We run a chain of restaurants, and we want a robot waitress for them: a friendly figure in a floor-length skirt that holds out one tray, carries food from the kitchen to a table and comes back for the next order. Waiters walk kilometres a day just fetching plates. We'd build about 150 a year for our own sites. Our own fitters repair them, so battery, boards and body panels must come off with hand tools. I'd like parts and assembly under €2,000 each.

The floors already have magnetic tape, 30 mm wide and 1.2 mm thick, and 125 kHz cards at the tables, so it has to follow those. It should carry 5 kg, and survive 10 kg as a proof load. The tray should be at least 420 by 260 mm, with its rim 0.85 to 1.1 m up so that seated guests can reach it. Make the figure adult height, 1.4 to 1.8 m. It must pass an 800 mm door, turn on the spot in a 1.2 m circle, do at least 0.5 m/s loaded, climb our 5 degree ramps from a standstill and cross 2 mm floor joints. We need eight hours on a charge, from 12 V, because we own the chargers.

Guests will lean on it. 200 N down anywhere on the tray's front edge mustn't tip it. It has to stop for people, and it needs an emergency stop to IEC 60947-5-1. Soup gets spilled and floors get mopped. Two people must be able to carry it up a step, so keep it under 40 kg.

The designer's answer:

**A hand on the tray**

The hardest line in the brief is the 200 N on the tray's front edge. The payload is small beside it, and the tray has to stick out in front of a tall, light figure. So I start from the floor.

A floor-length skirt hides a base, and its hem sets how far out the wheels can stand. I make the hem 570 mm wide and 550 deep. Two driven wheels on one axis steer the robot and turn it on the spot. I put the axle 50 mm behind the middle, because the tray pulls the weight forward. For the front I compare one caster with two. A single caster on the centreline, pushed right out to the hem, tips at about 165 N on a tray corner, so it loses. Two casters at 85 mm either side and 214 mm ahead, with 50 mm wheels and only 12 mm of trail, swing about 6 mm clear of the skirt and touch the floor 202 mm ahead when trailing.

The tray is 420 by 260 mm, the least you allow, and ends 390 mm ahead. I budget 32.5 kg, or 319 N, with the centre of mass about 4 mm ahead of the middle. The middle of the front edge then takes 319 × (202 − 4) / (390 − 202) = 336 N. Another 10 mm of tray would cost 17 N there, but the corners decide its size. On a tray of 480 by 300 mm a corner would take roughly 215 N with a caster swung to its worst side, and only about 190 once the body dips on its springs. The smaller tray cuts a corner's lever past the tipping line from about 250 to 205 mm, and 190 × 250 / 205 = 232 N.

The chassis is a 530 mm disc of 5 mm S235, laser cut and zinc plated. It weighs about 8 kg, and I accept that, since it lies 110 mm above the floor and serves as ballast. At the point of tipping the two casters carry the robot and the push together, about 655 N. A 3 mm plate would sag 4.6 times as much.

**Grip at the foot of a ramp**

Something must catch the robot when it rocks back. A rigid rear caster would lift the tyres at the foot of a ramp: its wheel touches 162 mm behind the axle, and 162 × tan 5° = 14.2 mm. So the rear caster slides on two posts with 15 mm of travel and light springs, 15 N each as fitted. With 5 kg aboard and about 40 kg in all, the tyres keep about 210 N on the flat.

For the drives I allow 40.6 kg with payload, because the heavy chassis may take the robot some 3 kg over budget. Climbing 5 degrees takes 35 N, rolling at 3% takes 12 N and speeding up at 0.28 m/s² takes 11 N. That is 58 N, or 1.8 N m a wheel at a radius of 62.5 mm. A 30 W brushed motor gives 0.095 N m, and through 30:1 at 73% that becomes 2.1 N m at 100 rpm, or 0.65 m/s. The current limit allows 2.7 N m. A spring-applied brake holds 1.8 N m at the wheel, where the ramp asks 1.1. Two of these coaxial units fit end to end across the robot with 10 mm between their tails.

The gearhead shouldn't carry the wheel. Each 12 mm C45 axle runs in two 6001 bearings in a milled 6061 block, and the aluminium hub is dished over the block, so the wheel's middle is only 10 mm outside the outer bearing's. The motor hangs on a bent 3 mm steel bracket. That is cheap but not square enough for a rigid coupling, so a bought Oldham coupling joins the shafts. The TPU tyre is moulded onto its hub.

**Keeping soup in the bowl**

The whole upper body rests on four springs round guide posts. Plain soft springs would let the tray nod as plates come off: 5 kg there adds 49 × 395 / 270 = 72 N to the front pair, which at 19 N/mm each sinks 2 mm, and the tray's front edge dips more. I preload them instead. The front two hold 310 N together as fitted, so the body sits on its upper stops and stays level even with 10 kg, where they bear about 260 N. With 5 kg they bear about 190 N, so they give only at bumps over 310 / 190 = 1.6 g, through 8 mm. Acetal bushes slide on the posts, and rubber rings end the travel both ways.

From the sprung deck a 30 × 30 × 1.5 mm steel column runs up to a crossbar at the shoulders. The alternative is to let the shells carry the load, but then no fitter could take one off. The frame should outlast a tip, so I size it for 340 N on the tray's edge. That is 133 N m in the column, or about 116 MPa at its cross holes, against 235.

Moving arms would look livelier. At the proof load each shoulder drive would have to hold 49 N × 0.26 m = 13 N m, about six times what a wheel motor gives, and guests take their own plates anyway. The arms are fixed: a bent 20 × 2.5 mm steel tube in each goes from a shoulder flange to a 5 mm aluminium frame under the tray. At 340 N each tube sees about 130 MPa. A load on one tray corner asks more of that side's tube: with a 1.5 mm wall it would reach yield at about the push that tips the robot, and 2.5 mm makes it 1.4 times as strong.

The tray is drawn from 0.8 mm stainless 304. Four pegs welded under it press into rubber mounts, so its floor has no holes and it pulls off for washing.

**Clothes a fitter can take off**

Injection tools for shells this tall can't be paid back over 150 robots a year, and hand-laid glass fibre costs hours on every one. I form 2.5 mm ABS sheet over simple tools and rout the edges. That asks for halves that part at their widest line, so skirt, torso, head and arms all split front to back or inside to outside, without undercuts. Small lugs and brackets whose faces follow the shells are printed in PA12, which needs no tools.

The backs of skirt, torso and head are screwed on. A rear hatch opens on the two main boards, which stand on a plate on the column, and on the battery, which sits low behind the column against the tray's pull. Screen, start button and stop button come off together on a back panel. The arms bolt on with three screws each, but their shells are bonded round the tubes, so a broken arm is replaced whole.

Two tape sensors hang 25 mm above the floor, one ahead of the axle and one behind, with the card reader between them. Ultrasonic sensors look forward and back, and two photoelectric ones look out from under the tray. Leads cross the springs in a slack bow and pass steel edges in grommets. Those to the tray sensors have plugs at the waist, so an arm comes away without cutting a wire. One contact of the stop button cuts the motor relay and the brakes' current; the other disables the motor bridges.

Assembly goes upward: drives and casters under the chassis, then springs, deck and column, then boards and harness. Skirt, arms, torso, tray and head follow, and the battery, covers and scarf come last. The four hem screws are driven from below through 24 mm holes in the chassis.

**Against the brief**

- Height 1.6 m, tray 420 by 260 mm, rim at 988 mm: met.
- Door and turning: met, at 694 mm over the arms and a 0.96 m circle.
- Speed: met, 0.65 m/s. Ramp: met on torque. At its foot the rear hem, 225 mm behind the axle, clears the floor by only about 2 mm, and the tape on it by 1, so that and the grip on wet tiles are to be tested. How much higher the hem must end there has to be worked out from the shells' tolerances.
- 2 mm joints: met. The front casters bear 154 N and need 66 N of push; the motors give 86 N at peak.
- Payload of 5 kg and proof of 10 kg: met by calculation, with 98 N on a frame sized for 340; the proof load is still to be applied.
- Eight hours: 12 V × 20 Ah = 240 Wh allows 30 W on average; to be tested on a real shift. Whether your chargers suit is open: the pack is LiFePO4, behind a GX16 socket for 10 A at most, so I need their type, voltage, current and plug from you.
- 200 N on the tray: met by calculation, with 336 N at the middle of the edge while the body stands level, and about 232 N at a corner with its dip on the springs included. A push of 200 N on the edge also pulls at the tray's two rear pegs with 200 × 50 / 160 = 63 N, and from a corner at the far one alone with about 90, so their grip is to be tested.
- Mass: met, 32.5 kg budgeted and about 36 at worst. Carrying it up a step: missed, as two people find no handholds on it; where these fit on the frame has to be worked out.
- Tape and cards: the sensors suit both; reading height is to be tested.
- Emergency stop: not shown yet. The bought button latches and has two normally closed contacts, but its order must also name IEC 60947-5-1 and direct opening action. Stopping for people is to be tested for the sensors, and missed at a touch. There is no bumper; a blocked wheel shows in its motor current. Contact strips just above the hem, and on the tray's frame along front and sides, must cut the motors and set the brakes at a touch. Brakes and rolling then hold back with 58 + 12 = 70 N, so from full speed it rolls on for 40.6 × 0.65² / (2 × 70) = 0.12 m. Down a 5 degree ramp only 70 − 35 = 35 N is left, which makes it 0.25 m. How deep and soft the strips must be for that, and how their leads reach the stop circuit from skirt and tray, has to be worked out; how hard it still pushes until it stands is to be tested.
- Spills: to be tested. The chassis shields the motors from above, but the only seals at the wheels are the bearings' own.
- Hand-tool repair: met for battery, boards and the screwed panels; missed for the bonded arm shells, which must be screwed on like the torso's back, though the heads will show. The frame behind their seam is only 10 mm thick, too thin for the screws' inserts, so where lugs fit past it, the tube and the lead has to be worked out.
- €2,000: not costed; parts and assembly hours must be priced before release. Formed shells, cut and bent steel, brushed motors and fixed arms serve it.

One weak spot remains. About 45 N at the shoulder, toward a front corner, lifts a wheel, and a backward push of about 20 N there already rocks it onto its sprung rear caster, so this is no handrail. Guests will lean on it all the same, so wheels and casters must stand farther apart under a wider hem; how far has to be worked out from a leaning guest's push, within door, ramp and 40 kg.

The model that follows doesn't have six changes yet: stance, hem height, arm shells, contact strips, handholds and the stop button's order must be put right before it goes among your guests.

design.py (build123d, millimetres) builds the pieces and their assembly, and ends with product, the parts list, where each made piece names the folder of its shop programs. Its other words: bodies: what moves as one, the first standing still; joins: how the copies of a body hold; joints: a tree, each at 0 in the pose drawn; stops: copies that meet at the end of a range; rolls: how it runs on the floor; springs: their two ends; cables: drawn only; order: each copy with the way it comes from, and how far; show: about six seconds of the product at work; along: threaded on before the wire is fixed; carries: the load of its use; yearly: how many are made in a year; spec: the ratings, loads, sizes and flows of such a product; drives: what moves each axis; tools: tool points with their payload. Part 1 of 4:

FILE: design.py
"""Restaurant waitress robot: a tape-following base under a floor-length skirt, with fixed arms that hold one tray."""

import math
from functools import cache

from build123d import *


# ---- Skin
WALL = 2.5
HEM_Z, WAIST_Z, NECK_Z = 22, 900, 1320
SEAM, RIM_GAP = 0.1, 0.15  # bond lines between faces and between rims
# Rows of height, half width, depth in front, depth behind and fullness (2 is an ellipse); they run on past the trim lines.
SKIRT = [(-10, 285, 275, 275, 2), (215, 285, 275, 275, 2), (345, 272, 259, 259, 2), (480, 251, 233, 233, 2),
         (600, 223, 200, 200, 2), (720, 186, 158, 158, 2.1), (790, 161, 132, 132, 2.2), (835, 147, 117, 117, 2.3),
         (882, 141, 111, 111, 2.3), (932, 141, 111, 111, 2.3)]
TORSO = [(868, 141, 111, 111, 2.3), (915, 141, 111, 111, 2.3), (960, 162, 115, 112, 2.4), (1000, 180, 124, 113, 2.6),
         (1045, 190, 141, 114, 2.9), (1095, 196, 152, 115, 3.1), (1140, 199, 138, 114, 3), (1190, 203, 113, 108, 2.8),
         (1226, 202, 95, 98, 2.6), (1256, 186, 78, 83, 2.4), (1275, 152, 63, 68, 2.2), (1286, 100, 53, 57, 2),
         (1294, 60, 47, 50, 2), (1304, 46, 45, 46, 2), (1316, 45, 45, 45, 2), (1352, 45, 45, 45, 2)]
DRAFT, ROUND_ENOUGH = 0.06, 2.3
SKIRT_RINGS, TORSO_RINGS, ARM_RINGS = 30, 48, 48
SHOULDER_X, SHOULDER_Z, SOCKET_X, COLLAR_R, COLLAR_BORE, COLLAR_SPIGOT = 269, 1188, 211, 44, 77, 12
ARM_SPLAY, UPPER_ARM, ELBOW_R, FOREARM, WRIST_R = 7, 278, 54, 200, 43
# Rows of run from the shoulder, half width across the body, half depth and fullness.
ARM = [(0, 38, 54, 3), (30, 38, 53, 3), (120, 38, 46, 2.6), (205, 37, 41, 2.3), (266, 42, 43, 2.2), (340, 44, 44, 2.1),
       (425, WRIST_R, WRIST_R, 2), (485, WRIST_R, WRIST_R, 2)]
ARM_HOLE, ARM_HOLE_DEPTH = 79, 32
# Sections of the left hand from the wrist: centre, turn inward, half width and half height.
HAND = [((0, 0, 0), 0, WRIST_R, WRIST_R), ((-9, -28, 2), 18, 43, 41), ((-31, -56, 6), 34, 42, 34),
        ((-56, -80, 13), 40, 38, 24), ((-76, -97, 19.5), 40, 32, 17), ((-87, -105, 22), 40, 22, 13.5)]
HAND_WALL, HAND_SPIGOT = 2, 12
HEAD_R, HEAD_Z, NECK_R = 135, 1465, 45
EAR_R, EAR_X, EAR_CROWN, EAR_EDGE = 37.5, 152, 150, 6
FACE_HALF, FACE_MID, FACE_TOP, FACE_CHIN = 120, 6, 90, -119  # the opening for the visor, about the head's centre
VISOR_RIM = 45  # its trim line, ahead of the head's centre
SPEAKER_Z, SOUND_HOLE_D = -60, 4  # at the nape
SOUND_HOLES = [(7 * i, SPEAKER_Z + 6.2 * j) for j in range(-2, 3) for i in range(-2, 3) if abs(i * j) < 4]
KEY_HOLE = 5.5  # in the nape, for the neck's set screw
LUG_TURNS, LUG_LEAN, LUG_W, LUG_Y, LUG_T, LUG_BOSS = (0, 125, -125), 15, 20, (-22, 44), 4, (11, 9)  # the back of the head comes off
PANEL_W, PANEL_H, PANEL_Z, PANEL_R, PANEL_T, PANEL_CORNER = 320, 100, 195, 294, 2, 20
PANEL_SCREW_X, PANEL_SCREW_Z = 146, (-20, 20)
PANEL_OPENING = (250, 56, PANEL_Z)  # width, height and its middle, to the front guide posts
SONAR_Z, SONAR_HOLE, SONAR_D = 425, 17.5, 16
WEDGE_D, WEDGE_T = 21, 3.2  # two wedge rings set the sonar level in the sloping skirt
REAR_SONAR_Z, REAR_SONAR_HOLE = 250, 16.2  # looks out when it backs
HATCH_OPENING = (296, 724, 124, 82, 19)  # bottom, top, half width at each, corner radius
HATCH_SEAT, HATCH_LEAN, HATCH_L, HATCH_CORNER = (0, 176.5, 505), 13, 490, 30  # the plane in which its rim lies
HATCH_SCREWS = [(side * x, z) for x, z in ((131, 345), (103, 675)) for side in (1, -1)]
POWER_PAD = (140, 44, 279, 205)  # width, height, face and middle of the flat for the switches
SCREEN_PAD = (200, 196, 118, 1112)  # the flat for the back panel
BACK_PANEL, BACK_OPENING, BACK_SCREWS = (186, 182), (144, 162), (166, 140)  # a hand reaches the shoulder screws through here
PAD_CORNER, PAD_EDGE, PAD_SLOPE = 14, 6, 40
SCREEN_Z, SCREEN_WINDOW, SCREEN_SCREWS = 1142, (112, 74), (126, 84)
BUTTON_Z = 1060
BACK_HOLES = {"stop": (-32, 22.3), "start": (32, 19.2)}  # place and hole; IEC 60947-5-1 22 mm for the stop button
POWER_HOLES = {"switch": (44, 19.2), "fuse": (0, 15.2), "charge": (-44, 16.2)}  # GX16 for the charge socket
# The backs of skirt and torso are screwed to strips and lugs that lap the seams, so that every half comes off the frame.
STRIP_W, STRIP_T, STRIP_Z = 50, 2, (30, 880)  # backing strips of the skirt's seams
SEAM_SCREW_Y, SEAM_SCREW_Z = 14, (80, 380, 680)  # behind each seam of the skirt
LAP_PLAY, FLANK_W, FLANK_T, FLANK_Z = 0.2, 26, 3, (914, 1134)  # backing strips of the torso's seams
TOP_LUG, TOP_LUG_Y, TOP_SCREW = (40, 13), (-22, 32), (1269, 20)  # on each shoulder: length and depth, reach, and its screw's z and y
WAIST_LUG, WAIST_LUG_BOSS, WAIST_LUG_R, WAIST_SCREW_Z = (14, 26), (9.5, 20), 60, 913  # width and length; its upright's thickness and height
SPINE_W, SPINE_T, SPINE_PLAY = 6, 10, 0.45  # the frame behind the seam of each arm

# ---- Scarf
CLOTH = 0.5
BAND_R, BAND_Z, BAND_H, BAND_TURN = 45.4, 1309, 26, 359
KNOT_R, KNOT_DEPTH, KNOT_Z = 19, 15, 1316
TAIL_SLOPE, TAIL_LIFT = 27, 9  # the tails lie on the chest, this far ahead of the knot's centre
PLEAT_R, PLEAT_ANGLE, PLEAT_FLAT, PLEATS, PLEAT_START = 8, 26, 7, 14, -110
LONG_TAIL = [(-24, -6), (28, -6), (48, -70), (76, -196), (28, -246), (-38, -206), (-40, -110)]
SHORT_TAIL = [(-28, -6), (6, -6), (-6, -130), (-20, -222), (-98, -260), (-70, -170), (-60, -84)]

# ---- Tray
TRAY_W, TRAY_D, TRAY_H, TRAY_T, TRAY_Y = 420, 260, 34, 0.8, -260  # close to the torso, and small, so that a push on a corner doesn't tip the robot
TRAY_RIM, TRAY_FLARE, TRAY_CORNER, TRAY_FOOT_R, TRAY_LIP_R = 14, 18, 26, 8, 4
TRAY_NOSE_R, TRAY_DROP = 5, 9  # the rim is turned down all round, so that its cut edge faces the floor
MOUNT_X, MOUNT_Y, MOUNT_HOLE = 156, 80, 13
MOUNT_D, MOUNT_BORE, MOUNT_TOP, MOUNT_LIP = 20, 7.7, 4, 2  # rubber grommets that cushion the tray and grip its pegs
PEG_D, PEG_L, PEG_TIP, PEG_FLANGE = 8, 14, 1.5, (14, 1)  # welded under the tray, which pulls off by hand to be washed
TRAY_MOUNTS = [(i * MOUNT_X, j * MOUNT_Y) for i in (1, -1) for j in (1, -1)]  # about the tray's middle
FRAME_T, FRAME_HOLE, RAIL_W, RAIL_Y, RAIL_BAR, RAIL_BAR_W = 5, 6.4, 28, (-100, 94), (-124, -64), 396  # the frame under it
PHOTO_SIZE, PHOTO_X, PHOTO_Y, PHOTO_SCREWS = (32, 36, 18), 125, -106, (-10, 10)  # between the ends of the arm tubes
M8_D, M8_SPIGOT, M8_PLUG, M8_DROP = 8, 7, (10, 30), 10  # IEC 61076-2-104 M8 plugs at both ends of each sensor's lead
ARM_LEAD_OFF, ARM_LEAD_NOTCH = 12, 4.4  # the lead lies beside the arm tube

# ---- Running gear
PLATE_T, RUBBER_T = 3, 4
CHASSIS_D, CHASSIS_T, CHASSIS_Z, HEM_ACCESS = 530, 5, 107, 24  # it fills the hem; the hem screws are driven through it
CHASSIS_TOP = CHASSIS_Z + CHASSIS_T
TRACK, WHEEL_D, WHEEL_W, WHEEL_NOTCH = 440, 125, 32, (200, 102)  # the notch's inner edge and length
# Empty or loaded, the centre of mass lies between the drive axle and the two front casters, and the robot stands on these.
# The rear caster only catches it when it rocks back. With 5 kg the tyres bear 200 N or more, also at the foot of a slope of 5 degrees.
AXLE_Y, AXLE_Z, FRONT_CASTER_X, FRONT_CASTER_Y, REAR_CASTER_Y = 50, WHEEL_D / 2, 85, -214, 190
HUB_D, HUB_DISH_D, HUB_WEB, HUB_HOLE_D, HUB_HOLE_R, HUB_HOLES = 114, 106, 16, 22, 30, 6
AXLE_LEAD, HUB_LEAD, COUPLING_LEAD, BLOCK_LEAD, BUSH_LEAD = 0.6, 0.5, 0.4, 0.5, 0.5  # lead-in chamfers
AXLE_D, AXLE_FIT, AXLE_COLLAR, AXLE_X, AXLE_FLAT, AXLE_GROOVE = 12, 0.02, 16, (171, 235.5), (182, 5), (11.5, 1.1)
KEY_W, KEY_L, KEY_SEAT, KEY_TOP, KEY_X, AXLE_TAP = 4, 12, 3.5, 7.8, 228, 13  # DIN 6885 A 4 x 4 x 12
BEARING_D, BEARING_W, BEARING_X, BEARING_FIT = 28, 8, (186, 206), 0.01  # 6001-2RS, in H7 bores on a ground m5 seat
BLOCK_X, BLOCK_W, BLOCK_LIP, BLOCK_GROOVE, BLOCK_TAP = (183, 217.5), 40, 24, (29.4, 1.3), 14.5  # groove for DIN 472 28
BLOCK_SCREWS = [(192, y) for y in (11, -11)]
BLOCK_TOP = CHASSIS_Z - PLATE_T - AXLE_Z
MOTOR_X, GEARHEAD, GEARHEAD_L, MOTOR_D, MOTOR_L, BRAKE_L, ENCODER_L = 144, 60, 38, 44, 66, 22, 13
MOTOR_PCD, MOTOR_PILOT, MOTOR_SHAFT_D, MOTOR_SHAFT_L, MOTOR_FLAT = 70, 18, 8, 20, 3  # 60 mm gearhead face
PILOT_PLAY = 0.3
MOTOR_HOLES = [(MOTOR_PCD / 2 * math.cos(math.radians(a)), MOTOR_PCD / 2 * math.sin(math.radians(a))) for a in range(45, 360, 90)]
# An Oldham coupling takes up the offset and the angle that the bent bracket leaves between gearhead and axle.
COUPLING_D, COUPLING_X, COUPLING_HUB, COUPLING_TONGUE, COUPLING_SCREW_L = 30, (149, 182), 12, (10, 4), 8
BRACKET_W, BRACKET_END, BRACKET_LOW = 92, 201, 28
BRACKET_BOLTS = [(x, y) for x in (164, 188) for y in (35, -35)]
# The front casters have a short trail: they stand far out under the tray, and still swing all round inside the hem.
FRONT_CASTER, REAR_CASTER = (50, 19, 70, 12), (50, 19, 70, 22)  # the wheel's diameter and width, the height and the trail
FRONT_CASTER_PITCH, REAR_CASTER_PITCH, CASTER_RIM, CASTER_PLATE_T = (50, 32), (46, 46), 7, 2.5
FRONT_CASTER_HOLES, REAR_CASTER_HOLES = ([(i * x / 2, j * y / 2) for i in (1, -1) for j in (1, -1)] for x, y in (FRONT_CASTER_PITCH, REAR_CASTER_PITCH))
SPACER_D, SPACER_L = 12, CHASSIS_Z - FRONT_CASTER[2]
CARRIER, CARRIER_POST = (132, 68), 50
SPRING_L, TRAVEL, CASTER_TRAVEL = 31, 8, 15  # the rear caster gives 14 at the foot of a slope of 5 degrees
# The tray's load lies ahead of the front posts. Their pair bears 190 N with 5 kg and 260 with 10; the rear pair 65 at most.
# Both stay on their stops, so the body stands level; with 5 kg the front pair gives at bumps over 1.6 g.
FRONT_SPRING = dict(wire=3, outer=26, active_coils=3.5, free_length=39)  # 19 N/mm, 155 N as fitted
REAR_SPRING = dict(wire=2, outer=24, active_coils=3, free_length=42)  # 5 N/mm, 56 N as fitted
CASTER_SPRING = dict(wire=1.6, outer=24, active_coils=4, free_length=41)  # 1.5 N/mm, 15 N as fitted
BUSH_D, BUSH_BORE, BUSH_FLANGE, BUSH_FLANGE_T, BUSH_PILOT, BUSH_PRESS = 16, 12.3, 27, 3, 19, 0.09  # in reamed holes
BUSH_TOP, BUSH_GROOVE = 6.5, (15.2, 1.3)  # a DIN 471 ring over the plate keeps the bush from cocking
BUSH_RELIEF, BUSH_LAND = 14, 8  # the body's bushes guide on a short land, and pitch 2 degrees without binding
SLEEVE_D, SLEEVE_BORE, SLEEVE_EDGE, SLEEVE_L = 12, 8.2, 0.4, SPRING_L + BUSH_FLANGE_T + BUSH_TOP + RUBBER_T
# The caster's bushes rise higher and run in silicone grease, so that a sill can't cock them on their posts; the neck passes the chassis freely.
CASTER_RISE, BUSH_NECK = 30, 15.8
CASTER_SLEEVE_L = SLEEVE_L + CASTER_RISE
BUFFER = (19.6, SLEEVE_D - 0.4)
BODY_POSTS = [(i * 120, j * 135) for j in (-1, 1) for i in (1, -1)]
CASTER_POSTS = [(i * CARRIER_POST, REAR_CASTER_Y) for i in (1, -1)]
TAPE_SIZE, TAPE_GAP, TAPE_Y, TAPE_SCREW_X, TAPE_SCREW_Z = (150, 20, 40), 25, (-115, 112), 50, 55
TAPE_BRACKET, TAPE_HOLE_Y, TAPE_SLOT, LIGHT_T = (126, 27, 67), 16, 16, 2
READER_SIZE, READER_Y, READER_SCREW_X, READER_POST_X = (80, 44, 16), -50, 29, 9
BATTERY, BATTERY_Y, BATTERY_TERMINAL = (181, 77, 167), 113, (72, 20)
BOX_INSIDE, BOX_H, BOX_T, BOX_SLOT, BOX_NOTCH = (184, 82), 32, 1.5, (27, 5, 17), 4
BOX_SCREWS = [(i * 74, j * 20) for i in (1, -1) for j in (1, -1)]
BATTERY_Z = CHASSIS_TOP + BOX_T + RUBBER_T
GROMMET_HOLE, GROMMET_BORE = 28, 22
BASE_GROMMETS, WAIST_GROMMETS, ARM_SOCKETS = [(76, -10), (-76, -10)], [(56, 28), (-56, 28)], [(20, 50), (-20, 50)]
CLINCH = {3: (4.2, 6.3, 1.5), 4: (5.4, 7.9, 2), 5: (6.4, 8.7, 2), 6: (8.7, 11, 4)}  # hole, body and height of clinch nuts
CLEAR = {3: 3.4, 4: 4.5, 5: 5.5, 6: 6.6, 8: 9}

# ---- Frame
DECK_Z = CHASSIS_TOP + SPRING_L + BUSH_FLANGE_T
DECK_TOP = DECK_Z + PLATE_T
DECK = [(62, -95), (104, -160), (168, -196), (199, -165), (150, -104), (136, -40), (136, 40), (150, 104), (199, 165), (168, 196), (100, 156), (100, 64)]
RIB_BOLTS = [(i * 176, j * 173) for j in (1, -1) for i in (1, -1)]
RIB_T, HEM_RIB_W, WAIST_RIB_W, WAIST_BOLT_INSET, WASHER_T = 8, 46, 32, 17, 1.6
INSERT_HOLE = {4: 5, 6: 7}  # for the shop's slim heat-set inserts, whose knurls aren't drawn
TUBE, TUBE_WALL, CROSSBAR_WALL, TUBE_INNER_R = 30, 1.5, 2.5, 1
CRUSH_D, CRUSH_HOLE = 8, 8.1  # sleeves where a screw passes through a tube, welded in and dressed flush
FOOT, FOOT_T, FOOT_PITCH = 108, 5, 80
FOOT_BOLTS = [(i * FOOT_PITCH / 2, j * FOOT_PITCH / 2) for i in (1, -1) for j in (1, -1)]
COLUMN_Z = DECK_TOP + FOOT_T
COLUMN_L = SHOULDER_Z - TUBE / 2 - COLUMN_Z
WAIST_PLATE_Z, WAIST_WINDOW = WAIST_Z - RIB_T - PLATE_T, (54, -30, 56)
CROSSBAR_X = 175
FLANGE_X, FLANGE_D, FLANGE_T, FLANGE_PCD, ARM_PILOT = 170, 74, 6, 56, 3  # the crossbar ends inside the shoulder plates
FLANGE_BOLTS = [(FLANGE_PCD / 2 * math.cos(math.radians(a)), FLANGE_PCD / 2 * math.sin(math.radians(a))) for a in (60, 180, 300)]
ARM_TUBE_D, ARM_TUBE_WALL, ARM_TUBE_R, ARM_TUBE_DROP, ARM_TUBE_REACH, ARM_TUBE_TURN, ARM_TUBE_END = 20, 2.5, 40, 256, 202, 40, 222
ARM_TUBE_BOLTS = (176, 206)  # from the last corner
ARM_RIB_AT, ARM_RIB_T = 160, 5
NECK_TUBE_D, NECK_TUBE_Z, NECK_TUBE_TOP, NECK_PIN_D, NECK_PIN_Z, NECK_SCREW_Z = 25, SHOULDER_Z + TUBE / 2, 1334, 4, 1311, 1328
SOCKET_Z, SOCKET_TOP, SOCKET_HUB, SOCKET_CABLE, SOCKET_SCREWS = 1307, 1335, 38, (-23, 21), [(19, -8), (-19, -8)]
FACE_Y, FACE_FOOT, EYES_Z = -30, (54, 32), 146  # from the socket's top
SPEAKER_D, SPEAKER_RIM, SPEAKER_TAB, SPEAKER_SCREW_X, SPEAKER_DEPTH = 50, 4, 1.5, 30, 14
FACE_PLATE = [(27, 4), (27, 100), (78, 118), (78, 174)]  # half of the upright
NUT_FLANGE, NUT_BOSS, NUT_THREAD = (18, 2), (8, 7), 4  # bonded nuts behind hatch and panels

# ---- Boards
BOARD_T, BOARD_INSET, STANDOFF_L, EYE_STANDOFF_L = 1.6, 5, 10, 25
RACK, RACK_Z, RACK_BOLTS = (176, 290), 550, (-134, -6, 134)
TIE_BAR, TIE_BAR_Z, TIE_POST_X, TIE_POST_L = (176, 16, 5), 134, 82, 30
TIE_HOLE, TIE_SLOT, TIE_PITCH, TIE_SLOTS = 3.6, (4, 6), 14, 11
DRIVER, DRIVER_Z = (150, 96), 482
CONTROLLER, CONTROLLER_Z = (150, 110), 614
EYE_BOARD = (146, 48)
# Sockets: reference, JST series, ways and place on the board. Only those with the same supply on the same pins take the same plug.
DRIVER_SOCKETS = {"supply": ("J1", "VH", 2, -52, -38), "left motor": ("J2", "VH", 4, -6, -38), "right motor": ("J3", "VH", 4, 42, -38),
                  "link": ("J4", "XH", 14, 0, 42), "stop": ("J5", "XH", 5, -55, 42)}
CONTROLLER_SOCKETS = {"link": ("J1", "XH", 14, 0, -47), "left encoder": ("J2", "PH", 4, -57, -47), "front tape": ("J3", "XH", 3, -28, -47),
                      "rear tape": ("J4", "XH", 3, 27, -47), "reader": ("J5", "XH", 4, 42, -47), "right encoder": ("J6", "PH", 4, 57, -47),
                      "sonar": ("J7", "PH", 5, -56, 47), "left photo": ("J8", "XH", 3, -38, 47), "screen": ("J9", "XH", 4, -20, 47),
                      "start": ("J10", "XH", 3, -2, 47), "eyes": ("J11", "XH", 2, 18, 47), "speaker": ("J12", "PH", 2, 36, 47),
                      "right photo": ("J13", "XH", 3, 54, 47), "rear sonar": ("J15", "PH", 5, -43, -47)}
EYE_SOCKETS = {"eyes": ("J1", "XH", 2, 0, 16)}
JST = {"PH": (2, 4.5, 6, 9), "XH": (2.5, 5.8, 7, 10), "VH": (3.96, 8.5, 10, 16)}  # pitch, depth, height of the socket and of its plug
JST_AMPS = {"PH": 2, "XH": 3, "VH": 10}


# ---- Sculpted surfaces
def eased(rows):
    """The row at a fraction of the way along a smooth curve that passes through all rows and never overshoots."""
    steps = [math.hypot(b[0] - a[0], max(abs(v - u) for u, v in zip(a[1:-1], b[1:-1]))) for a, b in zip(rows, rows[1:])]
    rates = [[(v - u) / h for u, v in zip(a, b)] for a, b, h in zip(rows, rows[1:], steps)]
    inner = [[2 * p * q / (p + q) if p * q > 0 else 0 for p, q in zip(a, b)] for a, b in zip(rates, rates[1:])]
    slopes = [rates[0], *inner, rates[-1]]

    def row(f):
        s, k = f * sum(steps), 0
        while k < len(steps) - 1 and s > steps[k]:
            s, k = s - steps[k], k + 1
        t, h = s / steps[k], steps[k]
        return [(1 + 2 * t) * (1 - t) ** 2 * a + t * (1 - t) ** 2 * h * p + t * t * (3 - 2 * t) * b + t * t * (t - 1) * h * q
                for a, b, p, q in zip(rows[k], rows[k + 1], slopes[k], slopes[k + 1])]
    return row


def oval(turn, fullness):
    """A point of the unit superellipse; the fuller ones fall away from the parting, for draft."""
    c, s = math.cos(turn), math.sin(turn)
    r = (abs(c) ** fullness + abs(s) ** fullness) ** (-1 / fullness) * (1 - DRAFT * max(fullness - ROUND_ENOUGH, 0) * abs(s) * c * c)
    return r * c, r * s


def upright(rows):
    """The surface through level rows: a point for each fraction of its height and turn about z."""
    row = eased(rows)

    def surface(f, turn):
        z, half, front, back, fullness = row(f)
        u, v = oval(turn, fullness)
        return Vector(half * u, (back if v > 0 else front) * v, z)
    return surface


skirt_surface, torso_surface, arm_row = upright(SKIRT), upright(TORSO), eased(ARM)


def arm_surface(f, turn):
    """An arm about its shoulder: a barrel on top, then down -z, round the elbow and forward along +x."""
    _, width, barrel, fullness = ARM[0]
    crown = barrel * math.radians(86)
    run = -crown + f * (crown + ARM[-1][0])
    if run < 0:
        rise = math.sin(-run / barrel)
        s, half, depth = -barrel * rise, width * (1 - rise ** fullness) ** (1 / fullness), barrel * math.cos(run / barrel)
    else:
        s, half, depth, fullness = arm_row(run / ARM[-1][0])
    straight = UPPER_ARM - ELBOW_R
    bend = min(max(s - straight, 0) / ELBOW_R, math.pi / 2)
    centre = Vector(ELBOW_R * (1 - math.cos(bend)) + max(s - straight - ELBOW_R * math.pi / 2, 0), 0, -min(s, straight) - ELBOW_R * math.sin(bend))
    u, v = oval(turn, fullness)
    return centre - Vector(math.cos(bend), 0, math.sin(bend)) * depth * u + Vector(0, half * v, 0)


def outward(surface, f, turn):
    round_it = surface(f, turn + 1e-3) - surface(f, turn - 1e-3)
    return round_it.cross(surface(f + 1e-4, turn) - surface(f - 1e-4, turn)).normalized()


def sunk(surface, f, turn, depth):
    """The point that lies depth under a surface."""
    return surface(f, turn) - outward(surface, f, turn) * depth


@cache
def half_body(surface, rings, side, depth=0.0, past=0.0):
    """The solid under a surface, on one side of the parting y = 0. depth: how far under it; past: how far beyond the parting."""
    wires, spots = [], 18
    for ring in range(rings):
        f = ring / (rings - 1)
        points = [sunk(surface, f, side * k * math.pi / spots, depth) for k in range(spots + 1)]
        if f == 0:
            points = [Vector(p.X, p.Y, points[0].Z) for p in points]
        beyond = [p - Vector(0, side * past, 0) for p in (points[-1], points[0])] if past else []
        corners = [points[-1], *beyond, points[0]]
        arc = Edge.make_spline(points, parameters=list(range(spots + 1)))
        wires.append(Wire([arc, *(Edge.make_line(a, b) for a, b in zip(corners, corners[1:]))]))
    return Solid.make_loft(wires)


def solve(function, low, high):
    """Where a function that changes its sign between low and high is zero."""
    rising = function(high) > 0
    for _ in range(32):
        middle = (low + high) / 2
        low, high = (low, middle) if (function(middle) > 0) == rising else (middle, high)
    return middle


def level(surface, z):
    """How far up a surface a height lies."""
    return solve(lambda f: surface(f, 0).Z - z, 0, 1)


def touching(surface, z, turn, depth=0.0):
    """The plane that touches a surface at a height and a turn, sunk by depth."""
    f = level(surface, z)
    return Plane(sunk(surface, f, turn, depth), z_dir=outward(surface, f, turn))


def on_skirt(x, z, side, depth=0.0):
    """The plane that touches the skirt at x and z, in front (-1) or behind (1), sunk by depth."""
    f = level(skirt_surface, z)
    return touching(skirt_surface, z, side * solve(lambda turn: skirt_surface(f, turn).X - x, 0, math.pi), depth)


def by_seam(surface, z, y, hand, depth=0.0):
    """The plane that touches a surface at y beside its left (1) or right (-1) seam."""
    f = level(surface, z)
    turn = solve(lambda turn: surface(f, turn).Y - y, -1, 1)
    return touching(surface, z, turn if hand > 0 else math.pi - turn, depth)


def inside_skirt(z, inset):
    """Points round the skirt's rear half where its wall is upright, inset from its inner face."""
    f = level(skirt_surface, z)
    return [tuple(sunk(skirt_surface, f, k * math.pi / 18, WALL + inset))[:2] for k in range(19)]


def facing(side, y=0.0, x=0.0, z=0.0):
    """The plane at y that looks backward (1) or forward (-1), with its second axis upright."""
    return Plane((x, y, z), x_dir=(-side, 0, 0), z_dir=(0, side, 0))


def keep_side(side):
    """Trims a shell short of the parting, by half the bond line between two rims."""
    split(bisect_by=facing(side, side * RIM_GAP / 2))


def keep_between(low, high):
    split(bisect_by=Plane.XY.offset(low))
    split(bisect_by=Plane.XY.offset(high), keep=Keep.BOTTOM)


def flat_pad(size, depth):
    """A raised flat on a rear shell, with sloping sides, sunk by depth."""
    width, height, y, z = size
    slope = math.radians(PAD_SLOPE)
    less = depth * (1 - math.sin(slope)) / math.cos(slope)
    with BuildPart() as pad:
        with BuildSketch(facing(1, y - depth, z=z)):
            RectangleRounded(width - 2 * less, height - 2 * less, PAD_CORNER - less)
        extrude(amount=-32, taper=-PAD_SLOPE)
        fillet(pad.faces().sort_by(Axis.Y)[-1].edges(), PAD_EDGE - depth)
    return pad.part


def bore_along(plane, d, depth=12):
    """A cutter for a hole through a shell."""
    return Solid.make_cylinder(d / 2, depth, plane.offset(-depth / 2))


def hatch_opening():
    bottom, top, wide, narrow, corner = HATCH_OPENING
    with BuildSketch(facing(1)) as outline:
        Polygon((-wide, bottom), (wide, bottom), (narrow, top), (-narrow, top), align=None)
        fillet(outline.vertices(), corner)
    return outline.sketch


def panel_opening():
    width, height, z = PANEL_OPENING
    with BuildSketch(facing(-1, z=z)) as outline:
        RectangleRounded(width, height, 8)
    return outline.sketch


def back_opening():
    with BuildSketch(facing(1, z=SCREEN_PAD[3])) as outline:
        RectangleRounded(*BACK_OPENING, 6)
    return outline.sketch


def face_opening():
    with BuildSketch(facing(-1, z=FACE_MID)) as outline:
        with BuildLine():
            EllipticalCenterArc((0, 0), FACE_HALF, FACE_TOP - FACE_MID, start_angle=0, arc_size=180)
            EllipticalCenterArc((0, 0), FACE_HALF, FACE_MID - FACE_CHIN, start_angle=180, arc_size=180)
        make_face()
    return outline.sketch


def panel_spot(x, z, lift):
    """The plane on the front panel's curve at x, z above its middle, lifted off its inner face."""
    normal = Vector(x, -math.sqrt(PANEL_R ** 2 - x ** 2), 0).normalized()
    return Plane(PANEL_CENTRE + normal * (PANEL_R + lift) + Vector(0, 0, z), z_dir=normal)


PANEL_CENTRE = Vector(0, PANEL_R - SKIRT[0][2] - SEAM, PANEL_Z)
PANEL_SCREWS = [(side * PANEL_SCREW_X, z) for z in PANEL_SCREW_Z for side in (1, -1)]
SCREEN_SPOTS = [(i * SCREEN_SCREWS[0] / 2, j * SCREEN_SCREWS[1] / 2) for i in (1, -1) for j in (1, -1)]
BACK_SPOTS = [(i * BACK_SCREWS[0] / 2, j * BACK_SCREWS[1] / 2) for i in (1, -1) for j in (1, -1)]
BACK_AT = facing(1, SCREEN_PAD[2], z=SCREEN_PAD[3])
LUG_SEAT = Rot(-LUG_LEAN, 0, 0) * Pos(0, 0, HEAD_R)
LUG_SPOTS = [Plane(Rot(0, turn, 0) * LUG_SEAT) for turn in LUG_TURNS]
SEAM_SPOTS = [by_seam(skirt_surface, z, SEAM_SCREW_Y, hand) for hand in (1, -1) for z in SEAM_SCREW_Z]
TOP_SPOTS = [by_seam(torso_surface, *TOP_SCREW, hand) for hand in (1, -1)]
WAIST_SPOTS = [touching(torso_surface, WAIST_SCREW_Z, math.radians(turn)) for turn in (30, 90, 150)]
SONAR_SPOT, REAR_SONAR_SPOT = on_skirt(0, SONAR_Z, -1), on_skirt(0, REAR_SONAR_Z, 1)
SONAR_SLOPE = math.degrees(math.asin(SONAR_SPOT.z_dir.Z))


# ---- Shells
def skirt_form(side, depth):
    """The solid under half of the skirt: its outside at depth 0, its forming tool at depth WALL."""
    with BuildPart() as form:
        add(half_body(skirt_surface, SKIRT_RINGS, side, depth, 2 * bool(depth)))
        if side > 0:
            add(flat_pad(POWER_PAD, depth))
    return form.part


def make_skirt_front():
    with BuildPart() as shell:
        add(skirt_form(-1, 0))
        keep_between(HEM_Z, WAIST_Z - SEAM)
        keep_side(-1)
        add(skirt_form(-1, WALL), mode=Mode.SUBTRACT)
        extrude(panel_opening(), 300, mode=Mode.SUBTRACT)
        add([bore_along(panel_spot(x, z, 0), CLEAR[4]) for x, z in PANEL_SCREWS], mode=Mode.SUBTRACT)
        add(bore_along(SONAR_SPOT, SONAR_HOLE), mode=Mode.SUBTRACT)
    return shell.part


def make_skirt_rear():
    with BuildPart() as shell:
        add(skirt_form(1, 0))
        keep_between(HEM_Z, WAIST_Z - SEAM)
        keep_side(1)
        add(skirt_form(1, WALL), mode=Mode.SUBTRACT)
        extrude(hatch_opening(), 300, mode=Mode.SUBTRACT)
        add([bore_along(on_skirt(x, z, 1), CLEAR[4]) for x, z in HATCH_SCREWS], mode=Mode.SUBTRACT)
        add([bore_along(facing(1, POWER_PAD[2], x, POWER_PAD[3]), d) for x, d in POWER_HOLES.values()], mode=Mode.SUBTRACT)
        add([bore_along(spot, CLEAR[4]) for spot in SEAM_SPOTS], mode=Mode.SUBTRACT)
        add(bore_along(REAR_SONAR_SPOT, REAR_SONAR_HOLE), mode=Mode.SUBTRACT)
    return shell.part


def make_sonar_wedge():
    """Its flat face is z = 0; the slanted one lies on the skirt."""
    with BuildPart() as wedge:
        add(ring(WEDGE_D, SONAR_D + 0.4, 2 * WEDGE_T))
        split(bisect_by=Plane(Pos(0, 0, WEDGE_T) * Rot(SONAR_SLOPE, 0, 0)), keep=Keep.BOTTOM)
    return wedge.part


HATCH_AT = Pos(HATCH_SEAT) * Rot(HATCH_LEAN, 0, 0)


def hatch_form(depth):
    return HATCH_AT.inverse() * half_body(skirt_surface, SKIRT_RINGS, 1, depth - WALL - SEAM, 2 * bool(depth))


def hatch_spots(depth):
    return [Plane(HATCH_AT.inverse() * on_skirt(x, z, 1, depth).location) for x, z in HATCH_SCREWS]


def hatch_outline():
    """Its sides run where the middle of the wall meets the seat plane."""
    seat = Plane(HATCH_AT)

    def rim(f):
        def point(turn):
            return seat.to_local_coords(sunk(skirt_surface, f, turn, -SEAM - WALL / 2))
        return point(solve(lambda turn: point(turn).Y, 0, math.pi / 2))

    low, high = (solve(lambda f: rim(f).Z - side * HATCH_L / 2, 0.2, 0.9) for side in (-1, 1))
    side = [(p.X, p.Z) for p in (rim(low + (high - low) * k / 6) for k in range(7))]
    with BuildSketch(facing(1)) as outline:
        with BuildLine():
            Spline(*side)
            Spline(*((-x, z) for x, z in side))
            add([Edge.make_line((x, z), (-x, z)) for x, z in (side[0], side[-1])])
        make_face()
        fillet(outline.vertices(), HATCH_CORNER)
    return outline.sketch


def make_hatch():
    with BuildPart() as hatch:
        add(hatch_form(0))
        extrude(hatch_outline(), 100, dir=(0, 1, 0), mode=Mode.INTERSECT)
        add(hatch_form(WALL), mode=Mode.SUBTRACT)
        add([bore_along(spot, CLEAR[4]) for spot in hatch_spots(0)], mode=Mode.SUBTRACT)
    return hatch.part


def make_front_panel():
    half_angle = math.degrees(math.asin(PANEL_W / 2 / PANEL_R))
    with BuildPart() as panel:
        with BuildSketch(Plane.XZ):
            with Locations((PANEL_R + PANEL_T / 2, 0)):
                Rectangle(PANEL_T, PANEL_H)
        revolve(axis=Axis.Z, revolution_arc=2 * half_angle)
        add(panel.part.rotate(Axis.Z, -90 - half_angle), mode=Mode.REPLACE)
        fillet([e for e in panel.edges().filter_by(GeomType.LINE) if e.length < PANEL_T + 0.1], PANEL_CORNER)
        add([bore_along(panel_spot(x, z, 0), CLEAR[4]).translate(-PANEL_CENTRE) for x, z in PANEL_SCREWS], mode=Mode.SUBTRACT)
    return panel.part


def torso_form(side, depth):
    """The solid under half of the torso, with the neck and both shoulder sockets."""
    with BuildPart() as form:
        Cylinder(COLLAR_R - depth, 2 * (SOCKET_X + (30 if depth else 0)), rotation=(0, 90, 0))
        add(form.part.translate((0, 0, SHOULDER_Z)), mode=Mode.REPLACE)
        split(bisect_by=facing(side, -side * bool(depth)))
        add(half_body(torso_surface, TORSO_RINGS, side, depth, 2))
        if side > 0:
            add(flat_pad(SCREEN_PAD, depth))
    return form.part


def torso_half(side):
    with BuildPart() as shell:
        add(torso_form(side, 0))
        keep_between(WAIST_Z + SEAM, NECK_Z)
        keep_side(side)
        add(torso_form(side, WALL), mode=Mode.SUBTRACT)
    return shell.part


def make_torso_front():
    return torso_half(-1)


def make_torso_rear():
    with BuildPart() as shell:
        add(torso_half(1))
        extrude(back_opening(), 200, mode=Mode.SUBTRACT)
        add([bore_along(Plane(BACK_AT.location * Pos(spot)), CLEAR[4]) for spot in BACK_SPOTS], mode=Mode.SUBTRACT)
        add([bore_along(spot, CLEAR[4]) for spot in TOP_SPOTS + WAIST_SPOTS], mode=Mode.SUBTRACT)
    return shell.part


def in_torso(block):
    """What lies of a block inside the torso: a bond line under the front half, and a little play under the back."""
    front, back = (block & half_body(torso_surface, TORSO_RINGS, side, WALL + gap) for side, gap in ((-1, SEAM), (1, LAP_PLAY)))
    return front + back


def mirror_image(piece):
    with BuildPart() as image:
        add(mirror(piece, Plane.YZ, mode=Mode.PRIVATE))
    return image.part


@cache
def make_left_flank_strip():
    low, high = FLANK_Z
    block = Solid.make_box(SOCKET_X, FLANK_W, high - low, Plane((0, -FLANK_W / 2, low)))
    behind = Solid.make_box(SOCKET_X + 10, FLANK_W + 4, high - low + 4, Plane((0, -FLANK_W / 2 - 2, low - 2)))
    with BuildPart() as strip:
        add(in_torso(block))
        add(in_torso(behind).translate((-FLANK_T, 0, 0)), mode=Mode.SUBTRACT)
    return strip.part


def make_right_flank_strip():
    return mirror_image(make_left_flank_strip())


@cache
def make_left_shoulder_lug():
    """Bonded into the front of the torso; it reaches over the seam and takes a screw of the back."""
    (long, deep), (front, back) = TOP_LUG, TOP_LUG_Y
    crown = touching(torso_surface, TOP_SCREW[0], 0, WALL + deep)
    with BuildSketch(Plane(crown.origin, x_dir=(0, 1, 0), z_dir=(crown.z_dir.X, 0, crown.z_dir.Z))) as underside:
        with Locations(((front + back) / 2, 0)):
            RectangleRounded(back - front, long, 4)
    block = extrude(underside.sketch, 2 * deep, mode=Mode.PRIVATE)
    with BuildPart() as lug:
        add(in_torso(block))
        add(bore_along(TOP_SPOTS[0], INSERT_HOLE[4], 4 * deep), mode=Mode.SUBTRACT)
    return lug.part


def make_right_shoulder_lug():
    return mirror_image(make_left_shoulder_lug())


def make_waist_lug():
    """Screwed down on the waist, with the torso's inner face at y = 0; it takes a screw of the torso's back."""
    (wide, long), (thick, high) = WAIST_LUG, WAIST_LUG_BOSS
    with BuildPart() as lug:
        with BuildSketch(Plane.YZ) as section:
            Polygon((-long, 0), (0, 0), (0, high), (-thick, high), (-thick, RIB_T), (-long, RIB_T), align=None)
            fillet(section.vertices().sort_by_distance((-thick, RIB_T))[0], 1)
            chamfer(section.vertices().sort_by_distance((0, high))[0], 1)
        extrude(amount=wide / 2, both=True)
        with Locations((0, -WAIST_LUG_R - SEAM, 0)):
            Cylinder(WAIST_LUG_R, 3 * high, mode=Mode.INTERSECT)
        with Locations((0, -WAIST_BOLT_INSET, RIB_T)):
            Hole(CLEAR[6] / 2)
        add(bore_along(facing(1, z=WAIST_SCREW_Z - WAIST_Z), INSERT_HOLE[4], 2 * thick + 3), mode=Mode.SUBTRACT)
    return lug.part


def head_form(depth):
    """The solid under the head, about its centre: a ball with two ear bosses and the top of the neck."""
    crown_at = EAR_X - EAR_CROWN
    with BuildPart() as form:
        with BuildSketch() as ears:
            with Locations((crown_at, 0)):
                Circle(EAR_CROWN - depth)
            Rectangle(EAR_X + 1, EAR_R - depth, align=(Align.MIN, Align.MIN), mode=Mode.INTERSECT)
            fillet(ears.vertices().group_by(Axis.Y)[-1].sort_by(Axis.X)[-1], EAR_EDGE - depth)
            mirror(about=Plane.YZ)
        revolve(axis=Axis.X)
        Sphere(HEAD_R - depth, rotation=(90, 45, 0))
        Cylinder(NECK_R - depth, HEAD_Z - NECK_Z - 1 + (30 if depth else 0), align=(Align.CENTER, Align.CENTER, Align.MAX))
    return form.part


def on_head(x, z):
    """The plane that touches the back of the head."""
    normal = Vector(x, math.sqrt(HEAD_R ** 2 - x ** 2 - z ** 2), z)
    return Plane(normal, z_dir=normal)


def make_head_rear():
    with BuildPart() as shell:
        add(head_form(0))
        add(head_form(WALL), mode=Mode.SUBTRACT)
        keep_side(1)
        add([bore_along(on_head(x, z), SOUND_HOLE_D) for x, z in SOUND_HOLES], mode=Mode.SUBTRACT)
        add(bore_along(facing(1, NECK_R, z=NECK_SCREW_Z - HEAD_Z), KEY_HOLE), mode=Mode.SUBTRACT)
        add([bore_along(spot, CLEAR[4]) for spot in LUG_SPOTS], mode=Mode.SUBTRACT)
    return shell.part


def make_head_front():
    with BuildPart() as shell:
        add(head_form(0))
        add(head_form(WALL), mode=Mode.SUBTRACT)
        keep_side(-1)
        extrude(face_opening(), 200, mode=Mode.SUBTRACT)
    return shell.part


VISOR_R = HEAD_R - WALL - SEAM


def make_visor():
    """A smoked cap, bonded behind the rim of the face opening."""
    with BuildPart() as visor:
        Sphere(VISOR_R, rotation=(90, 0, 0))
        Sphere(VISOR_R - WALL, rotation=(90, 0, 0), mode=Mode.SUBTRACT)
        split(bisect_by=facing(-1, -VISOR_RIM))
    return visor.part


def make_head_lug():
    """Bonded into the front of the head, about whose centre it is drawn; it reaches over the seam and takes a screw of the back."""
    boss_d, boss_l = LUG_BOSS
    with BuildPart() as lug:
        with Locations((0, LUG_Y[0], 0)):
            Box(LUG_W, LUG_Y[1] - LUG_Y[0], HEAD_R, align=(Align.CENTER, Align.MIN, Align.MIN))
        Sphere(VISOR_R - LUG_T, rotation=(0, 90, 0), mode=Mode.SUBTRACT)
        with Locations(LUG_SEAT):
            Cylinder(boss_d / 2, WALL + boss_l, align=(Align.CENTER, Align.CENTER, Align.MAX))
            Hole(INSERT_HOLE[4] / 2, 2 * boss_l)
        Sphere(VISOR_R, rotation=(0, 90, 90), mode=Mode.INTERSECT)
    return lug.part


def arm_place(side):
    """Where the left (1) or right (-1) arm's shells lie."""
    splay = math.radians(ARM_SPLAY)
    return Plane((side * SHOULDER_X, 0, SHOULDER_Z), x_dir=(0, -1, 0), z_dir=(-side * math.sin(splay), 0, math.cos(splay))).location


def arm_form(side, depth):
    return half_body(arm_surface, ARM_RINGS, side, depth, 2 * bool(depth))


ARM_HOLE_Z = ARM_HOLE_DEPTH * math.tan(math.radians(ARM_SPLAY))


@cache
def arm_half(side, inner):
    with BuildPart() as shell:
        add(arm_form(side, 0))
        split(bisect_by=Plane.YZ.offset(FOREARM), keep=Keep.BOTTOM)
        keep_side(side)
        add(arm_form(side, WALL), mode=Mode.SUBTRACT)
        if inner:
            add(bore_along(facing(side, z=ARM_HOLE_Z), ARM_HOLE, 120), mode=Mode.SUBTRACT)
    return shell.part


def make_left_arm_outer():
    return arm_half(1, False)


def make_left_arm_inner():
    return arm_half(-1, True)


def make_right_arm_outer():
    return arm_half(-1, False)


def make_right_arm_inner():
    return arm_half(1, True)


def make_shoulder_collar():
    """Bonded to the arm; its spigot lies in the torso's socket. Its axis is x, and its origin the arm's."""
    start, spigot, bore = SOCKET_X - SHOULDER_X + 1, COLLAR_R - WALL - 0.4, COLLAR_BORE / 2
    with BuildPart() as collar:
        with BuildSketch():
            Polygon((start - COLLAR_SPIGOT, bore), (-15, bore), (-15, COLLAR_R), (start, COLLAR_R), (start, spigot),
                    (start - COLLAR_SPIGOT + 1, spigot), (start - COLLAR_SPIGOT, spigot - 1), align=None)
        revolve(axis=Axis.X)
        add(Pos(-SHOULDER_X - SEAM, 0, -SHOULDER_Z) * arm_place(1) * arm_form(-1, 0), mode=Mode.SUBTRACT)
    return collar.part


def wrist(side):
    return (arm_place(side) * Pos(FOREARM + SEAM, 0, -UPPER_ARM)).position


def hand_body(inset, sections):
    planes = [Plane(centre, x_dir=(math.cos(math.radians(turn)), -math.sin(math.radians(turn)), 0),
                    z_dir=(-math.sin(math.radians(turn)), -math.cos(math.radians(turn)), 0)) for centre, turn, _, _ in sections]
    ovals = [[plane.from_local_coords(((wide - inset) * math.cos(k * math.pi / 8), (high - inset) * math.sin(k * math.pi / 8))) for k in range(16)]
             for plane, (_, _, wide, high) in zip(planes, sections)]
    return Solid.make_loft([Wire([Edge.make_spline(points, periodic=True, parameters=list(range(17)))]) for points in ovals])


@cache
def make_left_hand():
    """A hollow mitten about its wrist, which turns in under the tray; the arm tube and the sensor's lead leave by its tip."""
    spigot = WRIST_R - WALL - 0.2
    with BuildPart() as hand:
        add(hand_body(0, HAND))
        add(hand_body(HAND_WALL + 0.4, [((0, -3, 0), 0, WRIST_R - 0.5, WRIST_R - 0.5), *HAND[1:-1]]), mode=Mode.SUBTRACT)
        with BuildSketch(facing(1, -1)):
            Circle(spigot)
        extrude(amount=HAND_SPIGOT + 1)
        chamfer(hand.faces().sort_by(Axis.Y)[-1].edges(), 0.8)
        with BuildSketch(facing(1, -4)):
            Circle(spigot - HAND_WALL)
        extrude(amount=HAND_SPIGOT + 4, mode=Mode.SUBTRACT)
        for off, d in ((0, ARM_TUBE_D + 1.6), (ARM_LEAD_OFF, ARM_LEAD_NOTCH)):
            add(bore_along(Plane(tube_end(1, 125, off) - wrist(1), z_dir=tube_way(1)), d, 60), mode=Mode.SUBTRACT)
    return hand.part


def make_right_hand():
    return mirror_image(make_left_hand())


def strip_form(depth):
    return half_body(seam_surface, SKIRT_RINGS, 1, WALL + SEAM + depth, 2 * bool(depth))


def seam_surface(f, turn):
    """The skirt turned a quarter, so that its left seam looks along +y."""
    point = skirt_surface(f, turn - math.pi / 2)
    return Vector(-point.Y, point.X, point.Z)


def strip_spots():
    """Its screw holes, on both sides of the seam, so that it fits left and right."""
    return [Plane(Rot(0, 0, 90) * by_seam(skirt_surface, z, side * SEAM_SCREW_Y, 1, WALL + SEAM).location) for z in SEAM_SCREW_Z for side in (1, -1)]


def make_seam_strip():
    with BuildPart() as strip:
        add(strip_form(0))
        with Locations((0, 0, STRIP_Z[0])):
            Box(STRIP_W, 600, STRIP_Z[1] - STRIP_Z[0], align=(Align.CENTER, Align.CENTER, Align.MIN), mode=Mode.INTERSECT)
        add(strip_form(STRIP_T), mode=Mode.SUBTRACT)
        add([bore_along(spot, CLEAR[4]) for spot in strip_spots()], mode=Mode.SUBTRACT)
    return strip.part


# ---- Scarf and tray
def make_scarf_band():
    with BuildPart() as band:
        with BuildSketch(Plane.XZ):
            with Locations((BAND_R, 0)):
                Rectangle(CLOTH, BAND_H, align=(Align.MIN, Align.MIN))
        revolve(axis=Axis.Z, revolution_arc=BAND_TURN)
    return band.part


def make_scarf_knot():
    with BuildPart() as knot:
        Sphere(KNOT_R, rotation=(90, 0, 0))
        Sphere(KNOT_R - CLOTH, rotation=(90, 0, 0), mode=Mode.SUBTRACT)
        split(bisect_by=facing(-1, KNOT_DEPTH - KNOT_R))
    return knot.part


def pleats():
    """The middle line of the cloth across a tail: flats and rolls in turn."""
    with BuildLine() as wave:
        last = PolarLine((PLEAT_START, 0), PLEAT_FLAT, -PLEAT_ANGLE)
        for k in range(PLEATS):
            last = JernArc(last @ 1, last % 1, PLEAT_R, 2 * PLEAT_ANGLE * (-1) ** k)
            last = Line(last @ 1, last @ 1 + (last % 1) * PLEAT_FLAT)
    return wave.wire()


def tail_outline(corners):
    with BuildSketch(Plane.XZ) as outline:
        Polygon(*corners[::-1], align=None)
        fillet(outline.vertices(), 5)
        Circle(math.sqrt(KNOT_R ** 2 - (TAIL_LIFT - 1.2) ** 2), mode=Mode.SUBTRACT)
    return outline.sketch


def scarf_tail(corners):
    """Pleated cloth that hangs along -z from the knot."""
    with BuildPart() as tail:
        extrude(Face(pleats().offset_2d(CLOTH / 2)), 270, dir=(0, 0, -1))
        extrude(tail_outline(corners), 20, both=True, mode=Mode.INTERSECT)
    return tail.part


def make_long_tail():
    return scarf_tail(LONG_TAIL)


def make_short_tail():
    return scarf_tail(SHORT_TAIL)


def tray_form(depth, drop=TRAY_DROP):
    """The solid above the tray's underside (depth 0) or above its inside (depth TRAY_T), with a slab over the rim and down its outside."""
    flare, rim_z, under = math.radians(TRAY_FLARE), TRAY_H - TRAY_T + depth, TRAY_T - depth
    inset = TRAY_RIM + depth / math.cos(flare) - depth * math.tan(flare)
    with BuildPart() as form:
        with BuildSketch(Plane.XY.offset(TRAY_H - drop)):
            Rectangle(TRAY_W + 60, TRAY_D + 60)
        extrude(amount=drop + 30)
        with BuildSketch(Plane.XY.offset(rim_z)):
            RectangleRounded(TRAY_W - 2 * under, TRAY_D - 2 * under, TRAY_CORNER - under)
        extrude(amount=-drop, mode=Mode.SUBTRACT)
        with BuildSketch(Plane.XY.offset(rim_z)):
            RectangleRounded(TRAY_W - 2 * inset, TRAY_D - 2 * inset, TRAY_CORNER + 6 - inset)
        extrude(amount=depth - rim_z, taper=TRAY_FLARE)
        fillet(form.faces().sort_by(Axis.Z)[0].edges(), TRAY_FOOT_R - depth)
        fillet(form.faces().filter_by(Plane.XY).sort_by(Axis.Z)[2].inner_wires()[0].edges(), TRAY_LIP_R + depth)
        fillet(form.faces().filter_by(Plane.XY).sort_by(Axis.Z)[2].outer_wire().edges(), TRAY_NOSE_R - under)
    return form.part

def make_tray():
    with BuildPart() as tray:
        add(tray_form(0))
        split(bisect_by=Plane.XY.offset(TRAY_H + 1), keep=Keep.BOTTOM)
        add(tray_form(TRAY_T), mode=Mode.SUBTRACT)
    return tray.part


PEG_OUTLINE = [(PEG_D / 2 - PEG_TIP, -PEG_L), (PEG_D / 2, PEG_TIP - PEG_L), (PEG_D / 2, -PEG_FLANGE[1]), (PEG_FLANGE[0] / 2, -PEG_FLANGE[1])]


def make_tray_peg():
    return revolved((0, -PEG_L), *PEG_OUTLINE, (PEG_FLANGE[0] / 2, 0), (0, 0))


# ---- Plates
def holes(places, d):
    """Round holes in the sketch at hand."""
    return Sketch([Face(Wire.make_circle(d / 2, Plane((x, y, 0)))) for x, y in places])


def both_sides(places):
    """The places of the left drive, and the same turned half round for the right one."""
    return [(side * x, side * y) for side in (1, -1) for x, y in places]


def shifted(places, y):
    return [(u, v + y) for u, v in places]


def mirrored(half):
    return [*half, *((-x, y) for x, y in reversed(half))]


TAPE_BOLTS = [(side * TAPE_SCREW_X, y - math.copysign(TAPE_HOLE_Y, y)) for y in TAPE_Y for side in (1, -1)]
DRIVE_BOLTS, BLOCK_BOLTS = (shifted(both_sides(places), AXLE_Y) for places in (BRACKET_BOLTS, BLOCK_SCREWS))
FRONT_CASTER_BOLTS = [(side * FRONT_CASTER_X + x, FRONT_CASTER_Y + y) for side in (1, -1) for x, y in FRONT_CASTER_HOLES]
BOX_CLEARANCES = shifted(TAPE_BOLTS[2:], -BATTERY_Y)  # over the heads of the rear tape bracket's screws
READER_BOLTS = [(side * READER_POST_X, READER_Y) for side in (1, -1)]
WAIST_HALF_BOLTS = inside_skirt(WAIST_Z - RIB_T / 2, WAIST_BOLT_INSET)[3::6]
WAIST_BOLTS = both_sides(WAIST_HALF_BOLTS)


def make_chassis():
    with BuildPart() as plate:
        with BuildSketch() as outline:
            Circle(CHASSIS_D / 2)
            edge, long = WHEEL_NOTCH
            with Locations((edge + 40, AXLE_Y), (-edge - 40, AXLE_Y)):
                Rectangle(80, long, mode=Mode.SUBTRACT)
            fillet(outline.vertices(), 6)
            for x, y in BLOCK_BOLTS:  # room for their heads, open to the wheel's notch
                SlotCenterPoint((math.copysign(edge, x), y), (x, y), 11, mode=Mode.SUBTRACT)
            for places, d in ((DRIVE_BOLTS + FRONT_CASTER_BOLTS, CLINCH[6][0]), (RIB_BOLTS, HEM_ACCESS),
                              (CASTER_POSTS, BUSH_D), (BODY_POSTS, 8.4), (TAPE_BOLTS, CLEAR[5]), (READER_BOLTS, CLEAR[4]),
                              (shifted(BOX_SCREWS, BATTERY_Y), CLINCH[5][0]), (BASE_GROMMETS, GROMMET_HOLE)):
                add(holes(places, d), mode=Mode.SUBTRACT)
        extrude(amount=CHASSIS_T)
    return plate.part


def make_caster_carrier():
    with BuildPart() as plate:
        with BuildSketch():
            RectangleRounded(*CARRIER, 12)
            add(holes(REAR_CASTER_HOLES, CLINCH[6][0]), mode=Mode.SUBTRACT)
            add(holes(shifted(CASTER_POSTS, -REAR_CASTER_Y), 8.4), mode=Mode.SUBTRACT)
        extrude(amount=PLATE_T)
    return plate.part


def make_deck():
    """The sprung mounting bracket: four arms reach the skirt, and the battery stands in the notch behind."""
    with BuildPart() as plate:
        with BuildSketch() as outline:
            Polygon(*mirrored(DECK), align=None)
            fillet(outline.vertices(), 10)
            for places, d in ((BODY_POSTS, BUSH_D), (RIB_BOLTS, CLEAR[6]), (FOOT_BOLTS, CLEAR[8]), (BASE_GROMMETS, GROMMET_HOLE)):
                add(holes(places, d), mode=Mode.SUBTRACT)
        extrude(amount=PLATE_T)
    return plate.part


def make_column_foot():
    with BuildPart() as plate:
        with BuildSketch():
            RectangleRounded(FOOT, FOOT, 12)
            Circle(6, mode=Mode.SUBTRACT)  # vent
            add(holes(FOOT_BOLTS, CLEAR[8]), mode=Mode.SUBTRACT)
        extrude(amount=FOOT_T)
    return plate.part


def make_waist_plate():
    x, y, d = WAIST_WINDOW
    rear = inside_skirt(WAIST_Z - RIB_T / 2, 3)[:-1]
    with BuildPart() as plate:
        with BuildSketch():
            with BuildLine():
                Spline(*both_sides(rear), periodic=True)
            make_face()
            RectangleRounded(TUBE + 0.4, TUBE + 0.4, 2, mode=Mode.SUBTRACT)
            for places, size in ((WAIST_BOLTS, CLINCH[6][0]), (WAIST_GROMMETS, GROMMET_HOLE), (ARM_SOCKETS, M8_D + 0.4), ([(x, y), (-x, y)], d)):
                add(holes(places, size), mode=Mode.SUBTRACT)
        extrude(amount=PLATE_T)
    return plate.part


def shell_rib(z, width, bolts, hole, short):
    """Half a ring that is bonded into a shell, on a jig with the frame's heights, and ends short of the seams."""
    outer, inner = (inside_skirt(z, inset) for inset in (SEAM, width))
    with BuildPart() as rib:
        with BuildSketch():
            with BuildLine():
                Spline(*outer)
                Line(outer[-1], inner[-1])
                Spline(*inner[::-1])
                Line(inner[0], outer[0])
            make_face()
            split(bisect_by=facing(1, short))
            add(holes(bolts, hole), mode=Mode.SUBTRACT)
        extrude(amount=RIB_T)
    return rib.part


def make_hem_rib():
    return shell_rib(DECK_TOP + RIB_T / 2, HEM_RIB_W, RIB_BOLTS[:2], INSERT_HOLE[6], STRIP_W / 2 + 1)


def make_waist_rib():
    """Two lie in the skirt, and one in the front of the torso."""
    return shell_rib(WAIST_Z - RIB_T / 2, WAIST_RIB_W, WAIST_HALF_BOLTS, CLEAR[6] + 0.4, 0.5)


def make_arm_rib():
    """Holds an arm's shells on its tube; the sensor's lead lies in its slot."""
    run = solve(lambda f: arm_surface(f, 0).Z + ARM_RIB_AT + ARM_RIB_T, 0, 0.6)
    points = [tuple(sunk(arm_surface, run, k * math.pi / 12, WALL + SEAM))[:2] for k in range(24)]
    with BuildPart() as rib:
        with BuildSketch():
            with BuildLine():
                Spline(*points, periodic=True)
            make_face()
            Rectangle(2 * (max(points)[0] - SPINE_W - 1), 100, mode=Mode.INTERSECT)
            SlotCenterPoint((-30, 0), (0, 0), ARM_TUBE_D + 0.2, mode=Mode.SUBTRACT)
        extrude(amount=ARM_RIB_T, dir=(0, 0, 1))
    return rib.part


def make_arm_spine():
    """Follows an arm's seam from the wrist over the shoulder and back; both shells are bonded on its edge."""
    end, count = solve(lambda f: arm_surface(f, 0).X - (FOREARM - HAND_SPIGOT - 2), 0.5, 1), 60
    run = [(end * k / count, turn) for turn, ks in ((0, range(count, -1, -1)), (math.pi, range(count + 1))) for k in ks]
    outer, inner = ([(p.X, p.Z) for p in (sunk(arm_surface, f, turn, WALL + SPINE_PLAY + inset) for f, turn in run)] for inset in (0, SPINE_W))
    with BuildPart() as spine:
        with BuildSketch():
            with BuildLine():
                Spline(*outer)
                Line(outer[-1], inner[-1])
                Spline(*inner[::-1])
                Line(inner[0], outer[0])
            make_face()
        extrude(amount=SPINE_T, dir=(0, 0, 1))
    return spine.part


def round_flange(seat, bolt):
    with BuildPart() as flange:
        with BuildSketch():
            Circle(FLANGE_D / 2)
            add(seat, mode=Mode.SUBTRACT)
            add(holes(FLANGE_BOLTS, bolt), mode=Mode.SUBTRACT)
        extrude(amount=FLANGE_T)
    return flange.part


def make_shoulder_plate():
    return round_flange(RectangleRounded(TUBE + 0.2, TUBE + 0.2, TUBE_INNER_R + CROSSBAR_WALL), CLEAR[6])


def make_arm_flange():
    return round_flange(Circle(ARM_TUBE_D / 2 + 0.1), 6)


def tube_way(side):
    turn = math.radians(ARM_TUBE_TURN)
    return Vector(-side * math.sin(turn), -math.cos(turn), 0)


def tube_end(side, run, off=0.0):
    """A point on the last leg of an arm tube, or off it on its outer side."""
    return (arm_place(side) * Pos(ARM_TUBE_REACH, 0, -ARM_TUBE_DROP)).position + tube_way(side) * run + tube_way(side).rotate(Axis.Z, side * 90) * off


def tube_corners(side):
    return [Vector(side * (FLANGE_X + FLANGE_T - ARM_PILOT), 0, SHOULDER_Z), arm_place(side).position,
            (arm_place(side) * Pos(0, 0, -ARM_TUBE_DROP)).position, tube_end(side, 0), tube_end(side, ARM_TUBE_END)]


FRAME_Z = tube_end(1, 0).Z + ARM_TUBE_D / 2
TRAY_Z = FRAME_Z + FRAME_T + MOUNT_TOP + PEG_FLANGE[1]
FRAME_BOLTS = [(tube_end(side, run).X, tube_end(side, run).Y - TRAY_Y) for side in (1, -1) for run in ARM_TUBE_BOLTS]
PHOTO_BOLTS = [(side * PHOTO_X, PHOTO_Y + y) for side in (1, -1) for y in PHOTO_SCREWS]


def make_tray_frame():
    with BuildPart() as plate:
        with BuildSketch() as outline:
            with Locations((MOUNT_X, RAIL_Y[0]), (-MOUNT_X, RAIL_Y[0])):
                Rectangle(RAIL_W, RAIL_Y[1] - RAIL_Y[0], align=(Align.CENTER, Align.MIN))
            with Locations((0, RAIL_BAR[0])):
                Rectangle(RAIL_BAR_W, RAIL_BAR[1] - RAIL_BAR[0], align=(Align.CENTER, Align.MIN))
            fillet(outline.vertices(), 8)
            for places, d in ((TRAY_MOUNTS, MOUNT_HOLE), (FRAME_BOLTS, FRAME_HOLE), (PHOTO_BOLTS, CLEAR[4])):
                add(holes(places, d), mode=Mode.SUBTRACT)
        extrude(amount=FRAME_T)
    return plate.part
